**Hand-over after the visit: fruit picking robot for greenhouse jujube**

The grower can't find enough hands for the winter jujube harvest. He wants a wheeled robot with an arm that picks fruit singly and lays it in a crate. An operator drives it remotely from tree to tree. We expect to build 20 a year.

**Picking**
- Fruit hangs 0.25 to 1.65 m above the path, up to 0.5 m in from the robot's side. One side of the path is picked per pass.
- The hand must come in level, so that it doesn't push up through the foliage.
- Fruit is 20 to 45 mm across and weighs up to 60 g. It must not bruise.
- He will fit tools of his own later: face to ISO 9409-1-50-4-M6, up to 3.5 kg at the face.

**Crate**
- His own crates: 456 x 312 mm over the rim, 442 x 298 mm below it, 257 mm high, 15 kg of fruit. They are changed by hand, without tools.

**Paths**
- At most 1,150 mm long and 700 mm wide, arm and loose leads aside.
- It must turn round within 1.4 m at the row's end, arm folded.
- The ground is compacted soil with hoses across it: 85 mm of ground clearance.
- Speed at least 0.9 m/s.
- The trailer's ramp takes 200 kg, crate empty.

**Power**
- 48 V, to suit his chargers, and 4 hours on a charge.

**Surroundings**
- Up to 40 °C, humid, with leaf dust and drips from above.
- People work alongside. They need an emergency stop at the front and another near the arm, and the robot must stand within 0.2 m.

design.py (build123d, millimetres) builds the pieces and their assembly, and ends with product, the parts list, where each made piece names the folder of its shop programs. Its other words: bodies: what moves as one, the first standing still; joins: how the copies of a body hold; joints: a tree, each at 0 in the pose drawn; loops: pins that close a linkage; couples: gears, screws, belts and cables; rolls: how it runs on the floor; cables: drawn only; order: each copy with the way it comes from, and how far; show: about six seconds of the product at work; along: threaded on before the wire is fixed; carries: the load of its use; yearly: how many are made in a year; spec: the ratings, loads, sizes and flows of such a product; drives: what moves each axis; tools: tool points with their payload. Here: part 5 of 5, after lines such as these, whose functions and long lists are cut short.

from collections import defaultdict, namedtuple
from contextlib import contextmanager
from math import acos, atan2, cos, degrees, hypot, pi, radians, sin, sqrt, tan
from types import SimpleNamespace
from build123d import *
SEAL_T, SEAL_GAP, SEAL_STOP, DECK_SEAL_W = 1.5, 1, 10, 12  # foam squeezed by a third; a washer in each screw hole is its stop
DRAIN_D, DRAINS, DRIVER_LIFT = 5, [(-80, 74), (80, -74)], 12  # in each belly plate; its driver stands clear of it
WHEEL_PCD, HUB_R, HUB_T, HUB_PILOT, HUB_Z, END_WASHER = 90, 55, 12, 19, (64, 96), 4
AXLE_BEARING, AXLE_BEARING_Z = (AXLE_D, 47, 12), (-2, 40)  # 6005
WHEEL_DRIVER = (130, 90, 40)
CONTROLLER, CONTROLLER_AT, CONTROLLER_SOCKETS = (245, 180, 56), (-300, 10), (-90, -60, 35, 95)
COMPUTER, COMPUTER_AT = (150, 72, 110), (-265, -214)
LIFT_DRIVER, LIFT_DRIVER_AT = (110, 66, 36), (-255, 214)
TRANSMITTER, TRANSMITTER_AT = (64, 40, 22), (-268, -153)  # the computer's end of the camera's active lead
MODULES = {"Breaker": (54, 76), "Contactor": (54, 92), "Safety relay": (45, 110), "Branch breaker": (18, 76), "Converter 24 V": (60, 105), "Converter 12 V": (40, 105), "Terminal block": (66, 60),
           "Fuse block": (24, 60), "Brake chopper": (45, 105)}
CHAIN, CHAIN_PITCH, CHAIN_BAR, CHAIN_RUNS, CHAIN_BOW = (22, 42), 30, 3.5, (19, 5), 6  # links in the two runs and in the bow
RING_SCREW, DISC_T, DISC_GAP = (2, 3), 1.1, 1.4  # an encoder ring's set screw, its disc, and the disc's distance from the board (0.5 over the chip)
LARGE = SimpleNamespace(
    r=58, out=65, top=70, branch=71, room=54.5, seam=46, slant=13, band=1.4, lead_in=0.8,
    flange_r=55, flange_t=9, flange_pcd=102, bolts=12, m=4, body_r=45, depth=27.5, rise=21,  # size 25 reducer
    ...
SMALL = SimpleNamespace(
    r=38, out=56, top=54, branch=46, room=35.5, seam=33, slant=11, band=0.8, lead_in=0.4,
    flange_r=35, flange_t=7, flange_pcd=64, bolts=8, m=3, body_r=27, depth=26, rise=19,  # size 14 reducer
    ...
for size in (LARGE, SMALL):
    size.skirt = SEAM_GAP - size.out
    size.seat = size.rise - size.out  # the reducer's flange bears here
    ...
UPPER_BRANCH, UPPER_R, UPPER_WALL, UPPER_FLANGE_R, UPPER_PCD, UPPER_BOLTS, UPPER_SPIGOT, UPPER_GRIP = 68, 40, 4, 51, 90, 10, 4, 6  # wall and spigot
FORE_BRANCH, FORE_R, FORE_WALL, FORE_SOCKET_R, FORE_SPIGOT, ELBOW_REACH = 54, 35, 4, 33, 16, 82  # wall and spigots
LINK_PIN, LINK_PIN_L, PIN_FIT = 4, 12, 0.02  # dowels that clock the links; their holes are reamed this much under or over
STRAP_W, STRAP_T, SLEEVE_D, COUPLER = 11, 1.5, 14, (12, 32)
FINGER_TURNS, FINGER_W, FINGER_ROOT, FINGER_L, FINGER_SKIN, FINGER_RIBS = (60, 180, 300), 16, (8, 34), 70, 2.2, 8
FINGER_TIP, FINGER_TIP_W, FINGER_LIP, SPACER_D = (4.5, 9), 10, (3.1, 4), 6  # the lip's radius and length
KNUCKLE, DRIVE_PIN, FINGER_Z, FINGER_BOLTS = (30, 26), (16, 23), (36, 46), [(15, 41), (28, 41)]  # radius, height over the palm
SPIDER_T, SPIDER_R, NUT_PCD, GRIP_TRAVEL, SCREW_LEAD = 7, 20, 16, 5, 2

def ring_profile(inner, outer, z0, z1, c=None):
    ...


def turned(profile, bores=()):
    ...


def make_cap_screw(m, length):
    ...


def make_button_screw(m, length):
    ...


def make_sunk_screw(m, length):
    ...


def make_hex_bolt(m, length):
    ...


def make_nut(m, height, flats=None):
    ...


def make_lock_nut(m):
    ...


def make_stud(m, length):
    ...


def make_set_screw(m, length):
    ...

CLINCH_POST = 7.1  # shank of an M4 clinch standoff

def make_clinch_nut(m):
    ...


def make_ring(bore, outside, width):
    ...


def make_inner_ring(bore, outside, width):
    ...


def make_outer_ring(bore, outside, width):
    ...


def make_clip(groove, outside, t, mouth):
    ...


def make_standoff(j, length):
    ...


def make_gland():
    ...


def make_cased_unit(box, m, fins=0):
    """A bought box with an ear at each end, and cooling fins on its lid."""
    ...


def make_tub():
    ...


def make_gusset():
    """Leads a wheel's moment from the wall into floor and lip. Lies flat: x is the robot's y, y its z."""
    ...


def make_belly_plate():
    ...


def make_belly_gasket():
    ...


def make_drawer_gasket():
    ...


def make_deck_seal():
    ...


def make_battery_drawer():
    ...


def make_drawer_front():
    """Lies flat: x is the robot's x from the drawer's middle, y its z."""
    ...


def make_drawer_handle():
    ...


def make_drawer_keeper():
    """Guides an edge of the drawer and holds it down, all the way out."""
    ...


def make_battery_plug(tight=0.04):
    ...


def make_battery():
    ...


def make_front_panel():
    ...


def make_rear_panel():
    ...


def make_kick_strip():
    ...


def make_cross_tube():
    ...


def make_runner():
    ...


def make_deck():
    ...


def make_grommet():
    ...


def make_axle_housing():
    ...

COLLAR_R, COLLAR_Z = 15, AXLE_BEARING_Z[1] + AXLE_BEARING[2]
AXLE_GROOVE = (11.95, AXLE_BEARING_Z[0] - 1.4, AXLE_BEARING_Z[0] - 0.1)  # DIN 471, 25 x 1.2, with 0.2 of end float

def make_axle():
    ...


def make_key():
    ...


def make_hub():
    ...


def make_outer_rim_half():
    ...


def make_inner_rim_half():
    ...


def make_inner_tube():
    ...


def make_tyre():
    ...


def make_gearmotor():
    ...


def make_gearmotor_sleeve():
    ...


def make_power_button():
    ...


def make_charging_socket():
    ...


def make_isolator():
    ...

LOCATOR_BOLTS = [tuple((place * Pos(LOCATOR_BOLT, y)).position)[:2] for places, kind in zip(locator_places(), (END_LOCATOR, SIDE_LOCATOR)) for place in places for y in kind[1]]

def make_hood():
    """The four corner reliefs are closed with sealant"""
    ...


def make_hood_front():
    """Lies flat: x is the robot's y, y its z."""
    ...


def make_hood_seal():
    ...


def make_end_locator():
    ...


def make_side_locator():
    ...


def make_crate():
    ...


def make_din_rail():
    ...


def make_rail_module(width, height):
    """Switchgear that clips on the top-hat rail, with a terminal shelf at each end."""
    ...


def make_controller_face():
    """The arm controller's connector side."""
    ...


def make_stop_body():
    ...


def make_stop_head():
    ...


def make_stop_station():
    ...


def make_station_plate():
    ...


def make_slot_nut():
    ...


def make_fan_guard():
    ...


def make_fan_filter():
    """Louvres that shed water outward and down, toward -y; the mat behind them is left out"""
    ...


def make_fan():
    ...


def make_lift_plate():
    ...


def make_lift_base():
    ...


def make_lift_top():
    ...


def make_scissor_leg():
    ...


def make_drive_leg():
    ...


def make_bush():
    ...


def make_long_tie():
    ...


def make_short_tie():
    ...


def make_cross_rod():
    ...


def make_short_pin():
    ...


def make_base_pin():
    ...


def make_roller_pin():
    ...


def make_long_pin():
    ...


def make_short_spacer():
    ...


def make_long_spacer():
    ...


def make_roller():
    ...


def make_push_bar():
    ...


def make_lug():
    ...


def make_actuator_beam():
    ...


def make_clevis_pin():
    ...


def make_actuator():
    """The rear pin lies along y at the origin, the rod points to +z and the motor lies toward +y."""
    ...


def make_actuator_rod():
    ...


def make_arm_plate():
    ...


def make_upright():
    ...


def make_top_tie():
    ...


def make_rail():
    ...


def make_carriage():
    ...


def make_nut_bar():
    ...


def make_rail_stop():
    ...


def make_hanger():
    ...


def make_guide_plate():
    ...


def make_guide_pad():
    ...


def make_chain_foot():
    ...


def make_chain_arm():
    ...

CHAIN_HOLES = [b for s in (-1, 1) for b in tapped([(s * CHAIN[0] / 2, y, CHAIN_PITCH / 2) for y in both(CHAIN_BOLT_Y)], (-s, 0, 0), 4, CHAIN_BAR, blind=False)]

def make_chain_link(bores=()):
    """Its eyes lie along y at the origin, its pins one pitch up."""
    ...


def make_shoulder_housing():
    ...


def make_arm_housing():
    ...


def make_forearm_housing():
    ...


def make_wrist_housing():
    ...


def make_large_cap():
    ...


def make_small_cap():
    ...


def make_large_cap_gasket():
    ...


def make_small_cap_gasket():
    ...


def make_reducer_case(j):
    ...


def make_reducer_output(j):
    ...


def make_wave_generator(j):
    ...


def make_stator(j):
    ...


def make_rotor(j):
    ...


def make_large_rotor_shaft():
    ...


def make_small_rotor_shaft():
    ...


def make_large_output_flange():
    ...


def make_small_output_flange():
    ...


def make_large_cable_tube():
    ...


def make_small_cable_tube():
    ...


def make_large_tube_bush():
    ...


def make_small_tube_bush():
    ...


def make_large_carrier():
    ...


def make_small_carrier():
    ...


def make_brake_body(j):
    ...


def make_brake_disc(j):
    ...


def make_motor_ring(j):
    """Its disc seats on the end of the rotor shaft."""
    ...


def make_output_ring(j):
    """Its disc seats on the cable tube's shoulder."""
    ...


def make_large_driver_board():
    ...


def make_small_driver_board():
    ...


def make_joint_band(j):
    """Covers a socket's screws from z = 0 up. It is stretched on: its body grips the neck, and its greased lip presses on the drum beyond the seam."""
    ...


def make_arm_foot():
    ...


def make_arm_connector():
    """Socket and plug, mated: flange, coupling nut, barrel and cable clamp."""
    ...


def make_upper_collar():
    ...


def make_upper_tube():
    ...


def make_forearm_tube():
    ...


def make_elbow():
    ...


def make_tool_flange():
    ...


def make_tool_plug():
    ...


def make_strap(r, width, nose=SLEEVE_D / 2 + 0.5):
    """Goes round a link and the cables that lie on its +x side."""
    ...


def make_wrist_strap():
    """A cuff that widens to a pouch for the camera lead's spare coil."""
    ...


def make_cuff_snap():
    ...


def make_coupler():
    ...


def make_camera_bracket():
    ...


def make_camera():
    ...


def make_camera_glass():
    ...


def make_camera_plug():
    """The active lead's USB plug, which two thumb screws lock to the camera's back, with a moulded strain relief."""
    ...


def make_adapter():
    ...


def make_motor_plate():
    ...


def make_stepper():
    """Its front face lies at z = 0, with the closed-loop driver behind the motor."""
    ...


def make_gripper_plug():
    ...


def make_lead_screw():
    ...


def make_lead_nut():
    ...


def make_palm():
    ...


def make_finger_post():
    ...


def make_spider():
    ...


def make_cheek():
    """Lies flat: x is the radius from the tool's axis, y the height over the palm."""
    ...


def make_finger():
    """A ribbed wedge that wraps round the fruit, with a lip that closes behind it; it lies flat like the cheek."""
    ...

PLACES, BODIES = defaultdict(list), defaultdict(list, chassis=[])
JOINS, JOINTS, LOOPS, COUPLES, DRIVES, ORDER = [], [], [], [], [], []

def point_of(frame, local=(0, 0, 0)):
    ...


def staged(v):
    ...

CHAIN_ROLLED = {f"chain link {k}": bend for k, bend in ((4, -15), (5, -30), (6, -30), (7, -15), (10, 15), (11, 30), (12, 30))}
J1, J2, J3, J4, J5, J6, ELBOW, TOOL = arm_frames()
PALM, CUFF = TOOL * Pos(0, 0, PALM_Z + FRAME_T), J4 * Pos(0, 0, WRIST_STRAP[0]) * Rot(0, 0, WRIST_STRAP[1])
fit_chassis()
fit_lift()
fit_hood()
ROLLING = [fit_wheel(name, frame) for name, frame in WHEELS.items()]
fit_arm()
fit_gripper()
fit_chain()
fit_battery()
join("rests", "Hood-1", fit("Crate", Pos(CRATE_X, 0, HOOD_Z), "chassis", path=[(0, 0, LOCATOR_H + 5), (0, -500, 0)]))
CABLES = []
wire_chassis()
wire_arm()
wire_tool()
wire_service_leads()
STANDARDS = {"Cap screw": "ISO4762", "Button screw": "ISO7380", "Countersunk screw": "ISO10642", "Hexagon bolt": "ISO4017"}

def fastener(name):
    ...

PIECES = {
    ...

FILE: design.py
    **{name: fastener(name) for name in PLACES if name.startswith(tuple(STANDARDS))},
    # The output flanges' screws, drawn up with 4.5 and 2 N m to 5.8 and 3.4 kN. At a friction of 0.15 they hold 298 and 69 N m without the dowel
    "Cap screw M4x14": {"bought": "ISO4762 M4x14 12.9", "material": "alloy steel 12.9", "finish": "blackened steel"},
    "Flange screw M3x10": {"bought": "ISO4762 M3x10 12.9", "material": "alloy steel 12.9", "finish": "blackened steel"},
}


def copies(name, piece):
    return [where * piece for where in PLACES[name]]


if __name__ == "__main__":
    assembly = Compound(children=[
        *copies("Tub", make_tub()),  # Tub
        *copies("Gusset", make_gusset()),  # Gusset
        *copies("Runner", make_runner()),  # Runner
        *copies("Drawer keeper", make_drawer_keeper()),  # Drawer keeper
        *copies("Battery drawer", make_battery_drawer()),  # Battery drawer
        *copies("Drawer front", make_drawer_front()),  # Drawer front
        *copies("Drawer gasket", make_drawer_gasket()),  # Drawer gasket
        *copies("Drawer handle", make_drawer_handle()),  # Drawer handle
        *copies("Belly plate", make_belly_plate()),  # Belly plate
        *copies("Belly gasket", make_belly_gasket()),  # Belly gasket
        *copies("Front panel", make_front_panel()),  # Front panel
        *copies("Rear panel", make_rear_panel()),  # Rear panel
        *copies("Kick strip", make_kick_strip()),  # Kick strip
        *copies("Cross tube", make_cross_tube()),  # Cross tube
        *copies("Deck", make_deck()),  # Deck
        *copies("Deck seal", make_deck_seal()),  # Deck seal
        *copies("Axle housing", make_axle_housing()),  # Axle housing
        *copies("Axle", make_axle()),  # Axle
        *copies("Hub", make_hub()),  # Hub
        *copies("Outer rim half", make_outer_rim_half()),  # Outer rim half
        *copies("Inner rim half", make_inner_rim_half()),  # Inner rim half
        *copies("Tyre", make_tyre()),  # Tyre
        *copies("Inner tube", make_inner_tube()),  # Inner tube
        *copies("Axle bearing outer ring", make_outer_ring(*AXLE_BEARING)),  # Axle bearing outer ring
        *copies("Axle bearing inner ring", make_inner_ring(*AXLE_BEARING)),  # Axle bearing inner ring
        *copies("Axle seal", make_ring(2 * COLLAR_R, AXLE_BEARING[1] + 0.2, 7)),  # Axle seal
        *copies("Axle circlip", make_clip(2 * AXLE_GROOVE[0], 30, 1.2, 4)),  # Axle circlip
        *copies("Key", make_key()),  # Key
        *copies("Gearmotor", make_gearmotor()),  # Gearmotor
        *copies("Gearmotor sleeve", make_gearmotor_sleeve()),  # Gearmotor sleeve
        *copies("Battery", make_battery()),  # Battery
        *copies("Battery plug", make_battery_plug()),  # Battery plug
        *copies("Charging socket", make_charging_socket()),  # Charging socket
        *copies("Wheel driver", make_cased_unit(WHEEL_DRIVER, 4, fins=9)),  # Wheel driver
        *copies("Power button", make_power_button()),  # Power button
        *copies("Reset button", make_power_button()),  # Reset button
        *copies("Isolator", make_isolator()),  # Isolator
        *copies("Panel nut M22", make_nut(22, 5, 27)),  # Panel nut M22
        *copies("Cable gland", make_gland()),  # Cable gland
        *copies("Service socket", make_charging_socket()),  # Service socket
        *copies("Grommet", make_grommet()),  # Grommet
        *copies("Hood", make_hood()),  # Hood
        *copies("Hood front", make_hood_front()),  # Hood front
        *copies("Hood seal", make_hood_seal()),  # Hood seal
        *copies("End locator", make_end_locator()),  # End locator
        *copies("Side locator", make_side_locator()),  # Side locator
        *copies("Crate", make_crate()),  # Crate
        *copies("Arm controller", make_cased_unit(CONTROLLER, 4)),  # Arm controller
        *copies("Arm controller face", make_controller_face()),  # Arm controller face
        *copies("Computer", make_cased_unit(COMPUTER, 4, fins=7)),  # Computer
        *copies("Lift controller", make_cased_unit(LIFT_DRIVER, 4)),  # Lift controller
        *copies("Camera transmitter", make_cased_unit(TRANSMITTER, 4)),  # Camera transmitter
        *copies("Top hat rail", make_din_rail()),  # Top hat rail
        *copies("Breaker", make_rail_module(*MODULES["Breaker"])),  # Breaker
        *copies("Contactor", make_rail_module(*MODULES["Contactor"])),  # Contactor
        *copies("Safety relay", make_rail_module(*MODULES["Safety relay"])),  # Safety relay
        *copies("Branch breaker", make_rail_module(*MODULES["Branch breaker"])),  # Branch breaker
        *copies("Converter 24 V", make_rail_module(*MODULES["Converter 24 V"])),  # Converter 24 V
        *copies("Converter 12 V", make_rail_module(*MODULES["Converter 12 V"])),  # Converter 12 V
        *copies("Terminal block", make_rail_module(*MODULES["Terminal block"])),  # Terminal block
        *copies("Fuse block", make_rail_module(*MODULES["Fuse block"])),  # Fuse block
        *copies("Brake chopper", make_rail_module(*MODULES["Brake chopper"])),  # Brake chopper
        *copies("Stop button body", make_stop_body()),  # Stop button body
        *copies("Stop button head", make_stop_head()),  # Stop button head
        *copies("Stop station", make_stop_station()),  # Stop station
        *copies("Stop station head", make_stop_head()),  # Stop station head
        *copies("Station plate", make_station_plate()),  # Station plate
        *copies("Slot nut", make_slot_nut()),  # Slot nut
        *copies("Fan", make_fan()),  # Fan
        *copies("Fan guard", make_fan_guard()),  # Fan guard
        *copies("Fan filter", make_fan_filter()),  # Fan filter
        *copies("Lift plate", make_lift_plate()),  # Lift plate
        *copies("Lift base", make_lift_base()),  # Lift base
        *copies("Lift top", make_lift_top()),  # Lift top
        *copies("Scissor leg", make_scissor_leg()),  # Scissor leg
        *copies("Drive leg", make_drive_leg()),  # Drive leg
        *copies("Push bar", make_push_bar()),  # Push bar
        *copies("Lug", make_lug()),  # Lug
        *copies("Actuator beam", make_actuator_beam()),  # Actuator beam
        *copies("Long tie", make_long_tie()),  # Long tie
        *copies("Short tie", make_short_tie()),  # Short tie
        *copies("Cross rod", make_cross_rod()),  # Cross rod
        *copies("Short pin", make_short_pin()),  # Short pin
        *copies("Base pin", make_base_pin()),  # Base pin
        *copies("Roller pin", make_roller_pin()),  # Roller pin
        *copies("Long pin", make_long_pin()),  # Long pin
        *copies("Clevis pin", make_clevis_pin()),  # Clevis pin
        *copies("Short spacer", make_short_spacer()),  # Short spacer
        *copies("Long spacer", make_long_spacer()),  # Long spacer
        *copies("Roller", make_roller()),  # Roller
        *copies("Bush", make_bush()),  # Bush
        *copies("Pin washer", make_ring(6.4, 18, 1.6)),  # Pin washer
        *copies("E clip", make_clip(5, 11, 0.7, 4.1)),  # E clip
        *copies("Actuator", make_actuator()),  # Actuator
        *copies("Actuator rod", make_actuator_rod()),  # Actuator rod
        *copies("Upright", make_upright()),  # Upright
        *copies("Top tie", make_top_tie()),  # Top tie
        *copies("Nut bar", make_nut_bar()),  # Nut bar
        *copies("Rail stop", make_rail_stop()),  # Rail stop
        *copies("Guide rail", make_rail()),  # Guide rail
        *copies("Guide carriage", make_carriage()),  # Guide carriage
        *copies("Hanger", make_hanger()),  # Hanger
        *copies("Guide plate", make_guide_plate()),  # Guide plate
        *copies("Guide pad", make_guide_pad()),  # Guide pad
        *copies("Arm plate", make_arm_plate()),  # Arm plate
        *copies("Chain foot", make_chain_foot()),  # Chain foot
        *copies("Chain arm", make_chain_arm()),  # Chain arm
        *copies("Chain link", make_chain_link()),  # Chain link
        *copies("Chain end link", make_chain_link(CHAIN_HOLES)),  # Chain end link
        *copies("Arm foot", make_arm_foot()),  # Arm foot
        *copies("Arm connector", make_arm_connector()),  # Arm connector
        *copies("Shoulder housing", make_shoulder_housing()),  # Shoulder housing
        *copies("Arm housing", make_arm_housing()),  # Arm housing
        *copies("Upper tube", make_upper_tube()),  # Upper tube
        *copies("Upper collar", make_upper_collar()),  # Upper collar
        *copies("Elbow", make_elbow()),  # Elbow
        *copies("Forearm tube", make_forearm_tube()),  # Forearm tube
        *copies("Forearm housing", make_forearm_housing()),  # Forearm housing
        *copies("Wrist housing", make_wrist_housing()),  # Wrist housing
        *copies("Tool flange", make_tool_flange()),  # Tool flange
        *copies("Tool plug", make_tool_plug()),  # Tool plug
        *copies("Large cap", make_large_cap()),  # Large cap
        *copies("Small cap", make_small_cap()),  # Small cap
        *copies("Large cap gasket", make_large_cap_gasket()),  # Large cap gasket
        *copies("Small cap gasket", make_small_cap_gasket()),  # Small cap gasket
        *copies("Large tube bush", make_large_tube_bush()),  # Large tube bush
        *copies("Small tube bush", make_small_tube_bush()),  # Small tube bush
        *copies("Large output flange", make_large_output_flange()),  # Large output flange
        *copies("Small output flange", make_small_output_flange()),  # Small output flange
        *copies("Large rotor shaft", make_large_rotor_shaft()),  # Large rotor shaft
        *copies("Small rotor shaft", make_small_rotor_shaft()),  # Small rotor shaft
        *copies("Large cable tube", make_large_cable_tube()),  # Large cable tube
        *copies("Small cable tube", make_small_cable_tube()),  # Small cable tube
        *copies("Large carrier", make_large_carrier()),  # Large carrier
        *copies("Small carrier", make_small_carrier()),  # Small carrier
        *copies("Large driver board", make_large_driver_board()),  # Large driver board
        *copies("Small driver board", make_small_driver_board()),  # Small driver board
        *copies("Large reducer case", make_reducer_case(LARGE)),  # Large reducer case
        *copies("Small reducer case", make_reducer_case(SMALL)),  # Small reducer case
        *copies("Large reducer output", make_reducer_output(LARGE)),  # Large reducer output
        *copies("Small reducer output", make_reducer_output(SMALL)),  # Small reducer output
        *copies("Large wave generator", make_wave_generator(LARGE)),  # Large wave generator
        *copies("Small wave generator", make_wave_generator(SMALL)),  # Small wave generator
        *copies("Large stator", make_stator(LARGE)),  # Large stator
        *copies("Small stator", make_stator(SMALL)),  # Small stator
        *copies("Large rotor", make_rotor(LARGE)),  # Large rotor
        *copies("Small rotor", make_rotor(SMALL)),  # Small rotor
        *copies("Large rotor bearing outer ring", make_outer_ring(*LARGE.bearing)),  # Large rotor bearing outer ring
        *copies("Small rotor bearing outer ring", make_outer_ring(*SMALL.bearing)),  # Small rotor bearing outer ring
        *copies("Large rotor bearing inner ring", make_inner_ring(*LARGE.bearing)),  # Large rotor bearing inner ring
        *copies("Small rotor bearing inner ring", make_inner_ring(*SMALL.bearing)),  # Small rotor bearing inner ring
        *copies("Large brake", make_brake_body(LARGE)),  # Large brake
        *copies("Small brake", make_brake_body(SMALL)),  # Small brake
        *copies("Large brake disc", make_brake_disc(LARGE)),  # Large brake disc
        *copies("Small brake disc", make_brake_disc(SMALL)),  # Small brake disc
        *copies("Large motor encoder ring", make_motor_ring(LARGE)),  # Large motor encoder ring
        *copies("Small motor encoder ring", make_motor_ring(SMALL)),  # Small motor encoder ring
        *copies("Large output encoder ring", make_output_ring(LARGE)),  # Large output encoder ring
        *copies("Small output encoder ring", make_output_ring(SMALL)),  # Small output encoder ring
        *copies("Large cap post", make_standoff(LARGE, LARGE.cap_post)),  # Large cap post
        *copies("Small cap post", make_standoff(SMALL, SMALL.cap_post)),  # Small cap post
        *copies("Large board post", make_standoff(LARGE, LARGE.board_post)),  # Large board post
        *copies("Small board post", make_standoff(SMALL, SMALL.board_post)),  # Small board post
        *copies("Large joint band", make_joint_band(LARGE)),  # Large joint band
        *copies("Small joint band", make_joint_band(SMALL)),  # Small joint band
        *copies("Upper arm strap", make_strap(UPPER_R, STRAP_W)),  # Upper arm strap
        *copies("Wrist strap", make_wrist_strap()),  # Wrist strap
        *copies("Wrist strap snap", make_cuff_snap()),  # Wrist strap snap
        *copies("Forearm strap", make_strap(FORE_R, STRAP_W)),  # Forearm strap
        *copies("Lead coupler", make_coupler()),  # Lead coupler
        *copies("Camera bracket", make_camera_bracket()),  # Camera bracket
        *copies("Camera", make_camera()),  # Camera
        *copies("Camera glass", make_camera_glass()),  # Camera glass
        *copies("Camera plug", make_camera_plug()),  # Camera plug
        *copies("Adapter", make_adapter()),  # Adapter
        *copies("Motor plate", make_motor_plate()),  # Motor plate
        *copies("Gripper motor", make_stepper()),  # Gripper motor
        *copies("Gripper plug", make_gripper_plug()),  # Gripper plug
        *copies("Gripper lead screw", make_lead_screw()),  # Gripper lead screw

        *copies("Gripper lead nut", make_lead_nut()),  # Gripper lead nut
        *copies("Palm", make_palm()),  # Palm
        *copies("Finger post", make_finger_post()),  # Finger post
        *copies("Spider", make_spider()),  # Spider
        *copies("Cheek", make_cheek()),  # Cheek
        *copies("Finger", make_finger()),  # Finger
        *copies("Finger spacer", make_ring(3.2, SPACER_D, FINGER_W)),  # Finger spacer
        *copies("Dowel 6x20", turned(ring_profile(0, 3, 0, 20, 0.5))),  # Dowel 6x20
        *copies("Dowel 6x10", turned(ring_profile(0, 3, 0, 10, 0.5))),  # Dowel 6x10
        *copies("Dowel 4x12", turned(ring_profile(0, LINK_PIN / 2, 0, LINK_PIN_L, 0.4))),  # Dowel 4x12
        *copies("Dowel 3x20", turned(ring_profile(0, 1.5, 0, 20, 0.3))),  # Dowel 3x20
        *copies("Dowel 3x8", turned(ring_profile(0, 1.5, 0, 8, 0.3))),  # Dowel 3x8
        *copies("Hub washer", make_ring(8.4, 35, END_WASHER)),  # Hub washer
        *copies("Washer M3", make_ring(3.2, 7, 0.5)),  # Washer M3
        *copies("Washer M5", make_ring(5.3, SEAL_STOP, SEAL_GAP)),  # Washer M5
        *copies("Washer M10", make_ring(10.5, 20, 2)),  # Washer M10
        *copies("Lock nut M3", make_lock_nut(3)),  # Lock nut M3
        *copies("Lock nut M4", make_lock_nut(4)),  # Lock nut M4
        *copies("Lock nut M5", make_lock_nut(5)),  # Lock nut M5
        *copies("Lock nut M6", make_lock_nut(6)),  # Lock nut M6
        *copies("Clinch stud M4x12", make_stud(4, 12)),  # Clinch stud M4x12
        *copies("Clinch stud M5x12", make_stud(5, 12)),  # Clinch stud M5x12
        *copies("Clinch stud M6x15", make_stud(6, 15)),  # Clinch stud M6x15
        *copies("Clinch standoff M4x12", make_ring(4, CLINCH_POST, DRIVER_LIFT)),  # Clinch standoff M4x12
        *copies("Set screw M2x3", make_set_screw(*RING_SCREW)),  # Set screw M2x3
        *copies("Clinch nut M4", make_clinch_nut(4)),  # Clinch nut M4
        *copies("Clinch nut M5", make_clinch_nut(5)),  # Clinch nut M5
        *copies("Clinch nut M6", make_clinch_nut(6)),  # Clinch nut M6
        *copies("Button screw M3x25", make_button_screw(3, 25)),  # Button screw M3x25
        *copies("Button screw M4x6", make_button_screw(4, 6)),  # Button screw M4x6
        *copies("Button screw M4x10", make_button_screw(4, 10)),  # Button screw M4x10
        *copies("Button screw M5x8", make_button_screw(5, 8)),  # Button screw M5x8
        *copies("Button screw M5x10", make_button_screw(5, 10)),  # Button screw M5x10
        *copies("Button screw M5x12", make_button_screw(5, 12)),  # Button screw M5x12
        *copies("Button screw M6x10", make_button_screw(6, 10)),  # Button screw M6x10
        *copies("Button screw M6x12", make_button_screw(6, 12)),  # Button screw M6x12
        *copies("Button screw M6x16", make_button_screw(6, 16)),  # Button screw M6x16
        *copies("Cap screw M2.5x6", make_cap_screw(2.5, 6)),  # Cap screw M2.5x6
        *copies("Cap screw M2.5x10", make_cap_screw(2.5, 10)),  # Cap screw M2.5x10
        *copies("Cap screw M2.5x12", make_cap_screw(2.5, 12)),  # Cap screw M2.5x12
        *copies("Cap screw M3x6", make_cap_screw(3, 6)),  # Cap screw M3x6
        *copies("Cap screw M3x8", make_cap_screw(3, 8)),  # Cap screw M3x8
        *copies("Cap screw M3x10", make_cap_screw(3, 10)),  # Cap screw M3x10
        *copies("Flange screw M3x10", make_cap_screw(3, 10)),  # Flange screw M3x10
        *copies("Cap screw M3x12", make_cap_screw(3, 12)),  # Cap screw M3x12
        *copies("Cap screw M3x16", make_cap_screw(3, 16)),  # Cap screw M3x16
        *copies("Cap screw M3x45", make_cap_screw(3, 45)),  # Cap screw M3x45
        *copies("Cap screw M4x12", make_cap_screw(4, 12)),  # Cap screw M4x12
        *copies("Cap screw M4x14", make_cap_screw(4, 14)),  # Cap screw M4x14
        *copies("Cap screw M4x16", make_cap_screw(4, 16)),  # Cap screw M4x16
        *copies("Cap screw M4x40", make_cap_screw(4, 40)),  # Cap screw M4x40
        *copies("Cap screw M6x14", make_cap_screw(6, 14)),  # Cap screw M6x14
        *copies("Cap screw M6x16", make_cap_screw(6, 16)),  # Cap screw M6x16
        *copies("Cap screw M6x20", make_cap_screw(6, 20)),  # Cap screw M6x20
        *copies("Cap screw M6x25", make_cap_screw(6, 25)),  # Cap screw M6x25
        *copies("Cap screw M6x30", make_cap_screw(6, 30)),  # Cap screw M6x30
        *copies("Cap screw M8x12", make_cap_screw(8, 12)),  # Cap screw M8x12
        *copies("Cap screw M8x20", make_cap_screw(8, 20)),  # Cap screw M8x20
        *copies("Countersunk screw M3x10", make_sunk_screw(3, 10)),  # Countersunk screw M3x10
        *copies("Countersunk screw M4x16", make_sunk_screw(4, 16)),  # Countersunk screw M4x16
        *copies("Countersunk screw M6x20", make_sunk_screw(6, 20)),  # Countersunk screw M6x20
        *copies("Countersunk screw M8x25", make_sunk_screw(8, 25)),  # Countersunk screw M8x25
        *copies("Hexagon bolt M10x20", make_hex_bolt(10, 20)),  # Hexagon bolt M10x20
    ])

product = {
    "name": "Greenhouse jujube picking robot",
    "yearly": 20,
    "pieces": {name: entry if "bought" in entry else {"folder": name.lower().replace(" ", "_"), **entry} for name, entry in PIECES.items()},
    "bodies": BODIES,
    "joins": JOINS,
    "joints": JOINTS,
    "loops": LOOPS,
    "couples": COUPLES,
    "drives": DRIVES,
    "rolls": {"along": staged((1, 0, 0)), "wheels": ROLLING},
    "tools": [{"on": "Tool flange-1", "at": staged(TOOL.position), "payload_kg": 4.2},  # the arm's 5 kg at its flange, less gripper and camera
              {"on": "Palm-1", "at": staged(point_of(PALM, (0, 0, FINGER_Z[1] + 0.8 * FINGER_L))), "payload_kg": 0.1}],  # in the fingers: one fruit
    "carries": [{"on": ["Crate-1"], "newtons": 150}],
    # 48 V, 100 A: battery and its fuse, plug, isolator (125 A), breaker and both contactors, on 16 mm2. The robot takes 65 A with all drives
    #   at their rating, and 90 A at their peak. The front socket charges the battery (10 A fuse).
    #   The drives lie behind both contactors, with the brake chopper, which burns what they return above 57 V.
    # 48 V, 2 x 50 A: fused terminal block to the two wheel drivers (38 A each at peak), on 6 mm2; a phase cable and an encoder and brake cable
    #   to each gear motor (13 A, 19 at peak).
    # 48 V, 10 A: fused terminal block, arm controller, the cable in the chain, the foot's connector, then from board to board with the CAN pair.
    #   Bus plugs bear 13 A up to the elbow and 8 A in the wrists, where each board taps the bus through a 5 A fuse. A board's two bus sockets
    #   are joined pin for pin, so either lead may go in either. Only the CAN pair reaches the tool plug.
    #   Each joint's board drives its motor (three leads), switches its brake (two leads) and reads both encoder rings.
    #   Motor plugs: 30 A for a peak of 18 A in the large joints and of 4.2 A in the small.
    # 48 V, 10 A: the breaker's load terminal, branch breaker, both converters, and back by the terminal block; the breaker cuts both poles.
    # 24 V, 5 of 10 A: converter to the fuse block. 1 A: fan, safety relay, stop inputs and contactor coils. Through the relay's 6 A contacts, 4 A: the
    #   lift controller and its two actuator cables with their Hall pulses; 2 A: the grey sleeve and the blue coil to the gripper motor's own driver.
    # 12 V, 4 of 8 A: converter to the computer, which the rear button starts, and to the camera's transmitter. The computer commands
    #   wheel drivers and lift controller by RS-485 and the arm controller by Ethernet, and reaches the transmitter by USB 3 (the blue leads).
    #   The camera's black lead is active: fibres for the data, and 12 V, of which 0.3 V is lost on the way, for the 5 V regulator in its plug.
    # The stop buttons on the hood and at the lift open the safety relay (yellow leads). At once it cuts lift and gripper, and opens both channels
    #   of the stop inputs of the arm controller and of the two wheel drivers. These brake at 4 m/s2 without the computer: from full speed the robot
    #   stands after 0.25 s and 130 mm, with torque off and brakes on. The contactors drop after half a second.
    #   The reset button is on the hood's front, away from arm and scissors.
    "cables": CABLES,
    "order": ORDER,
    "show": [
        {"move": {"roll": -250}, "seconds": 1},
        {"move": {"lift": 6 * CHAIN_PITCH, **CHAIN_ROLLED, "base": 55, "shoulder": 45, "elbow": -50, "wrist 1": 5, "wrist 2": -10, "grip": GRIP_TRAVEL}, "seconds": 1.8},
        {"move": {"shoulder": 62, "elbow": -70, "wrist 1": -8}, "seconds": 0.7},
        {"move": {"grip": 2}, "seconds": 0.4},
        {"move": {"wrist 3": 90}, "seconds": 0.6},
        {"move": {"lift": 0, **dict.fromkeys(CHAIN_ROLLED, 0), "base": -28, "shoulder": 40, "elbow": -32, "wrist 1": -35, "wrist 2": 0, "wrist 3": 0}, "seconds": 1.8},
        {"move": {"grip": GRIP_TRAVEL}, "seconds": 0.4}],
    "spec": {"grams": 148000, "volts": 48, "run_hours": 4},
}
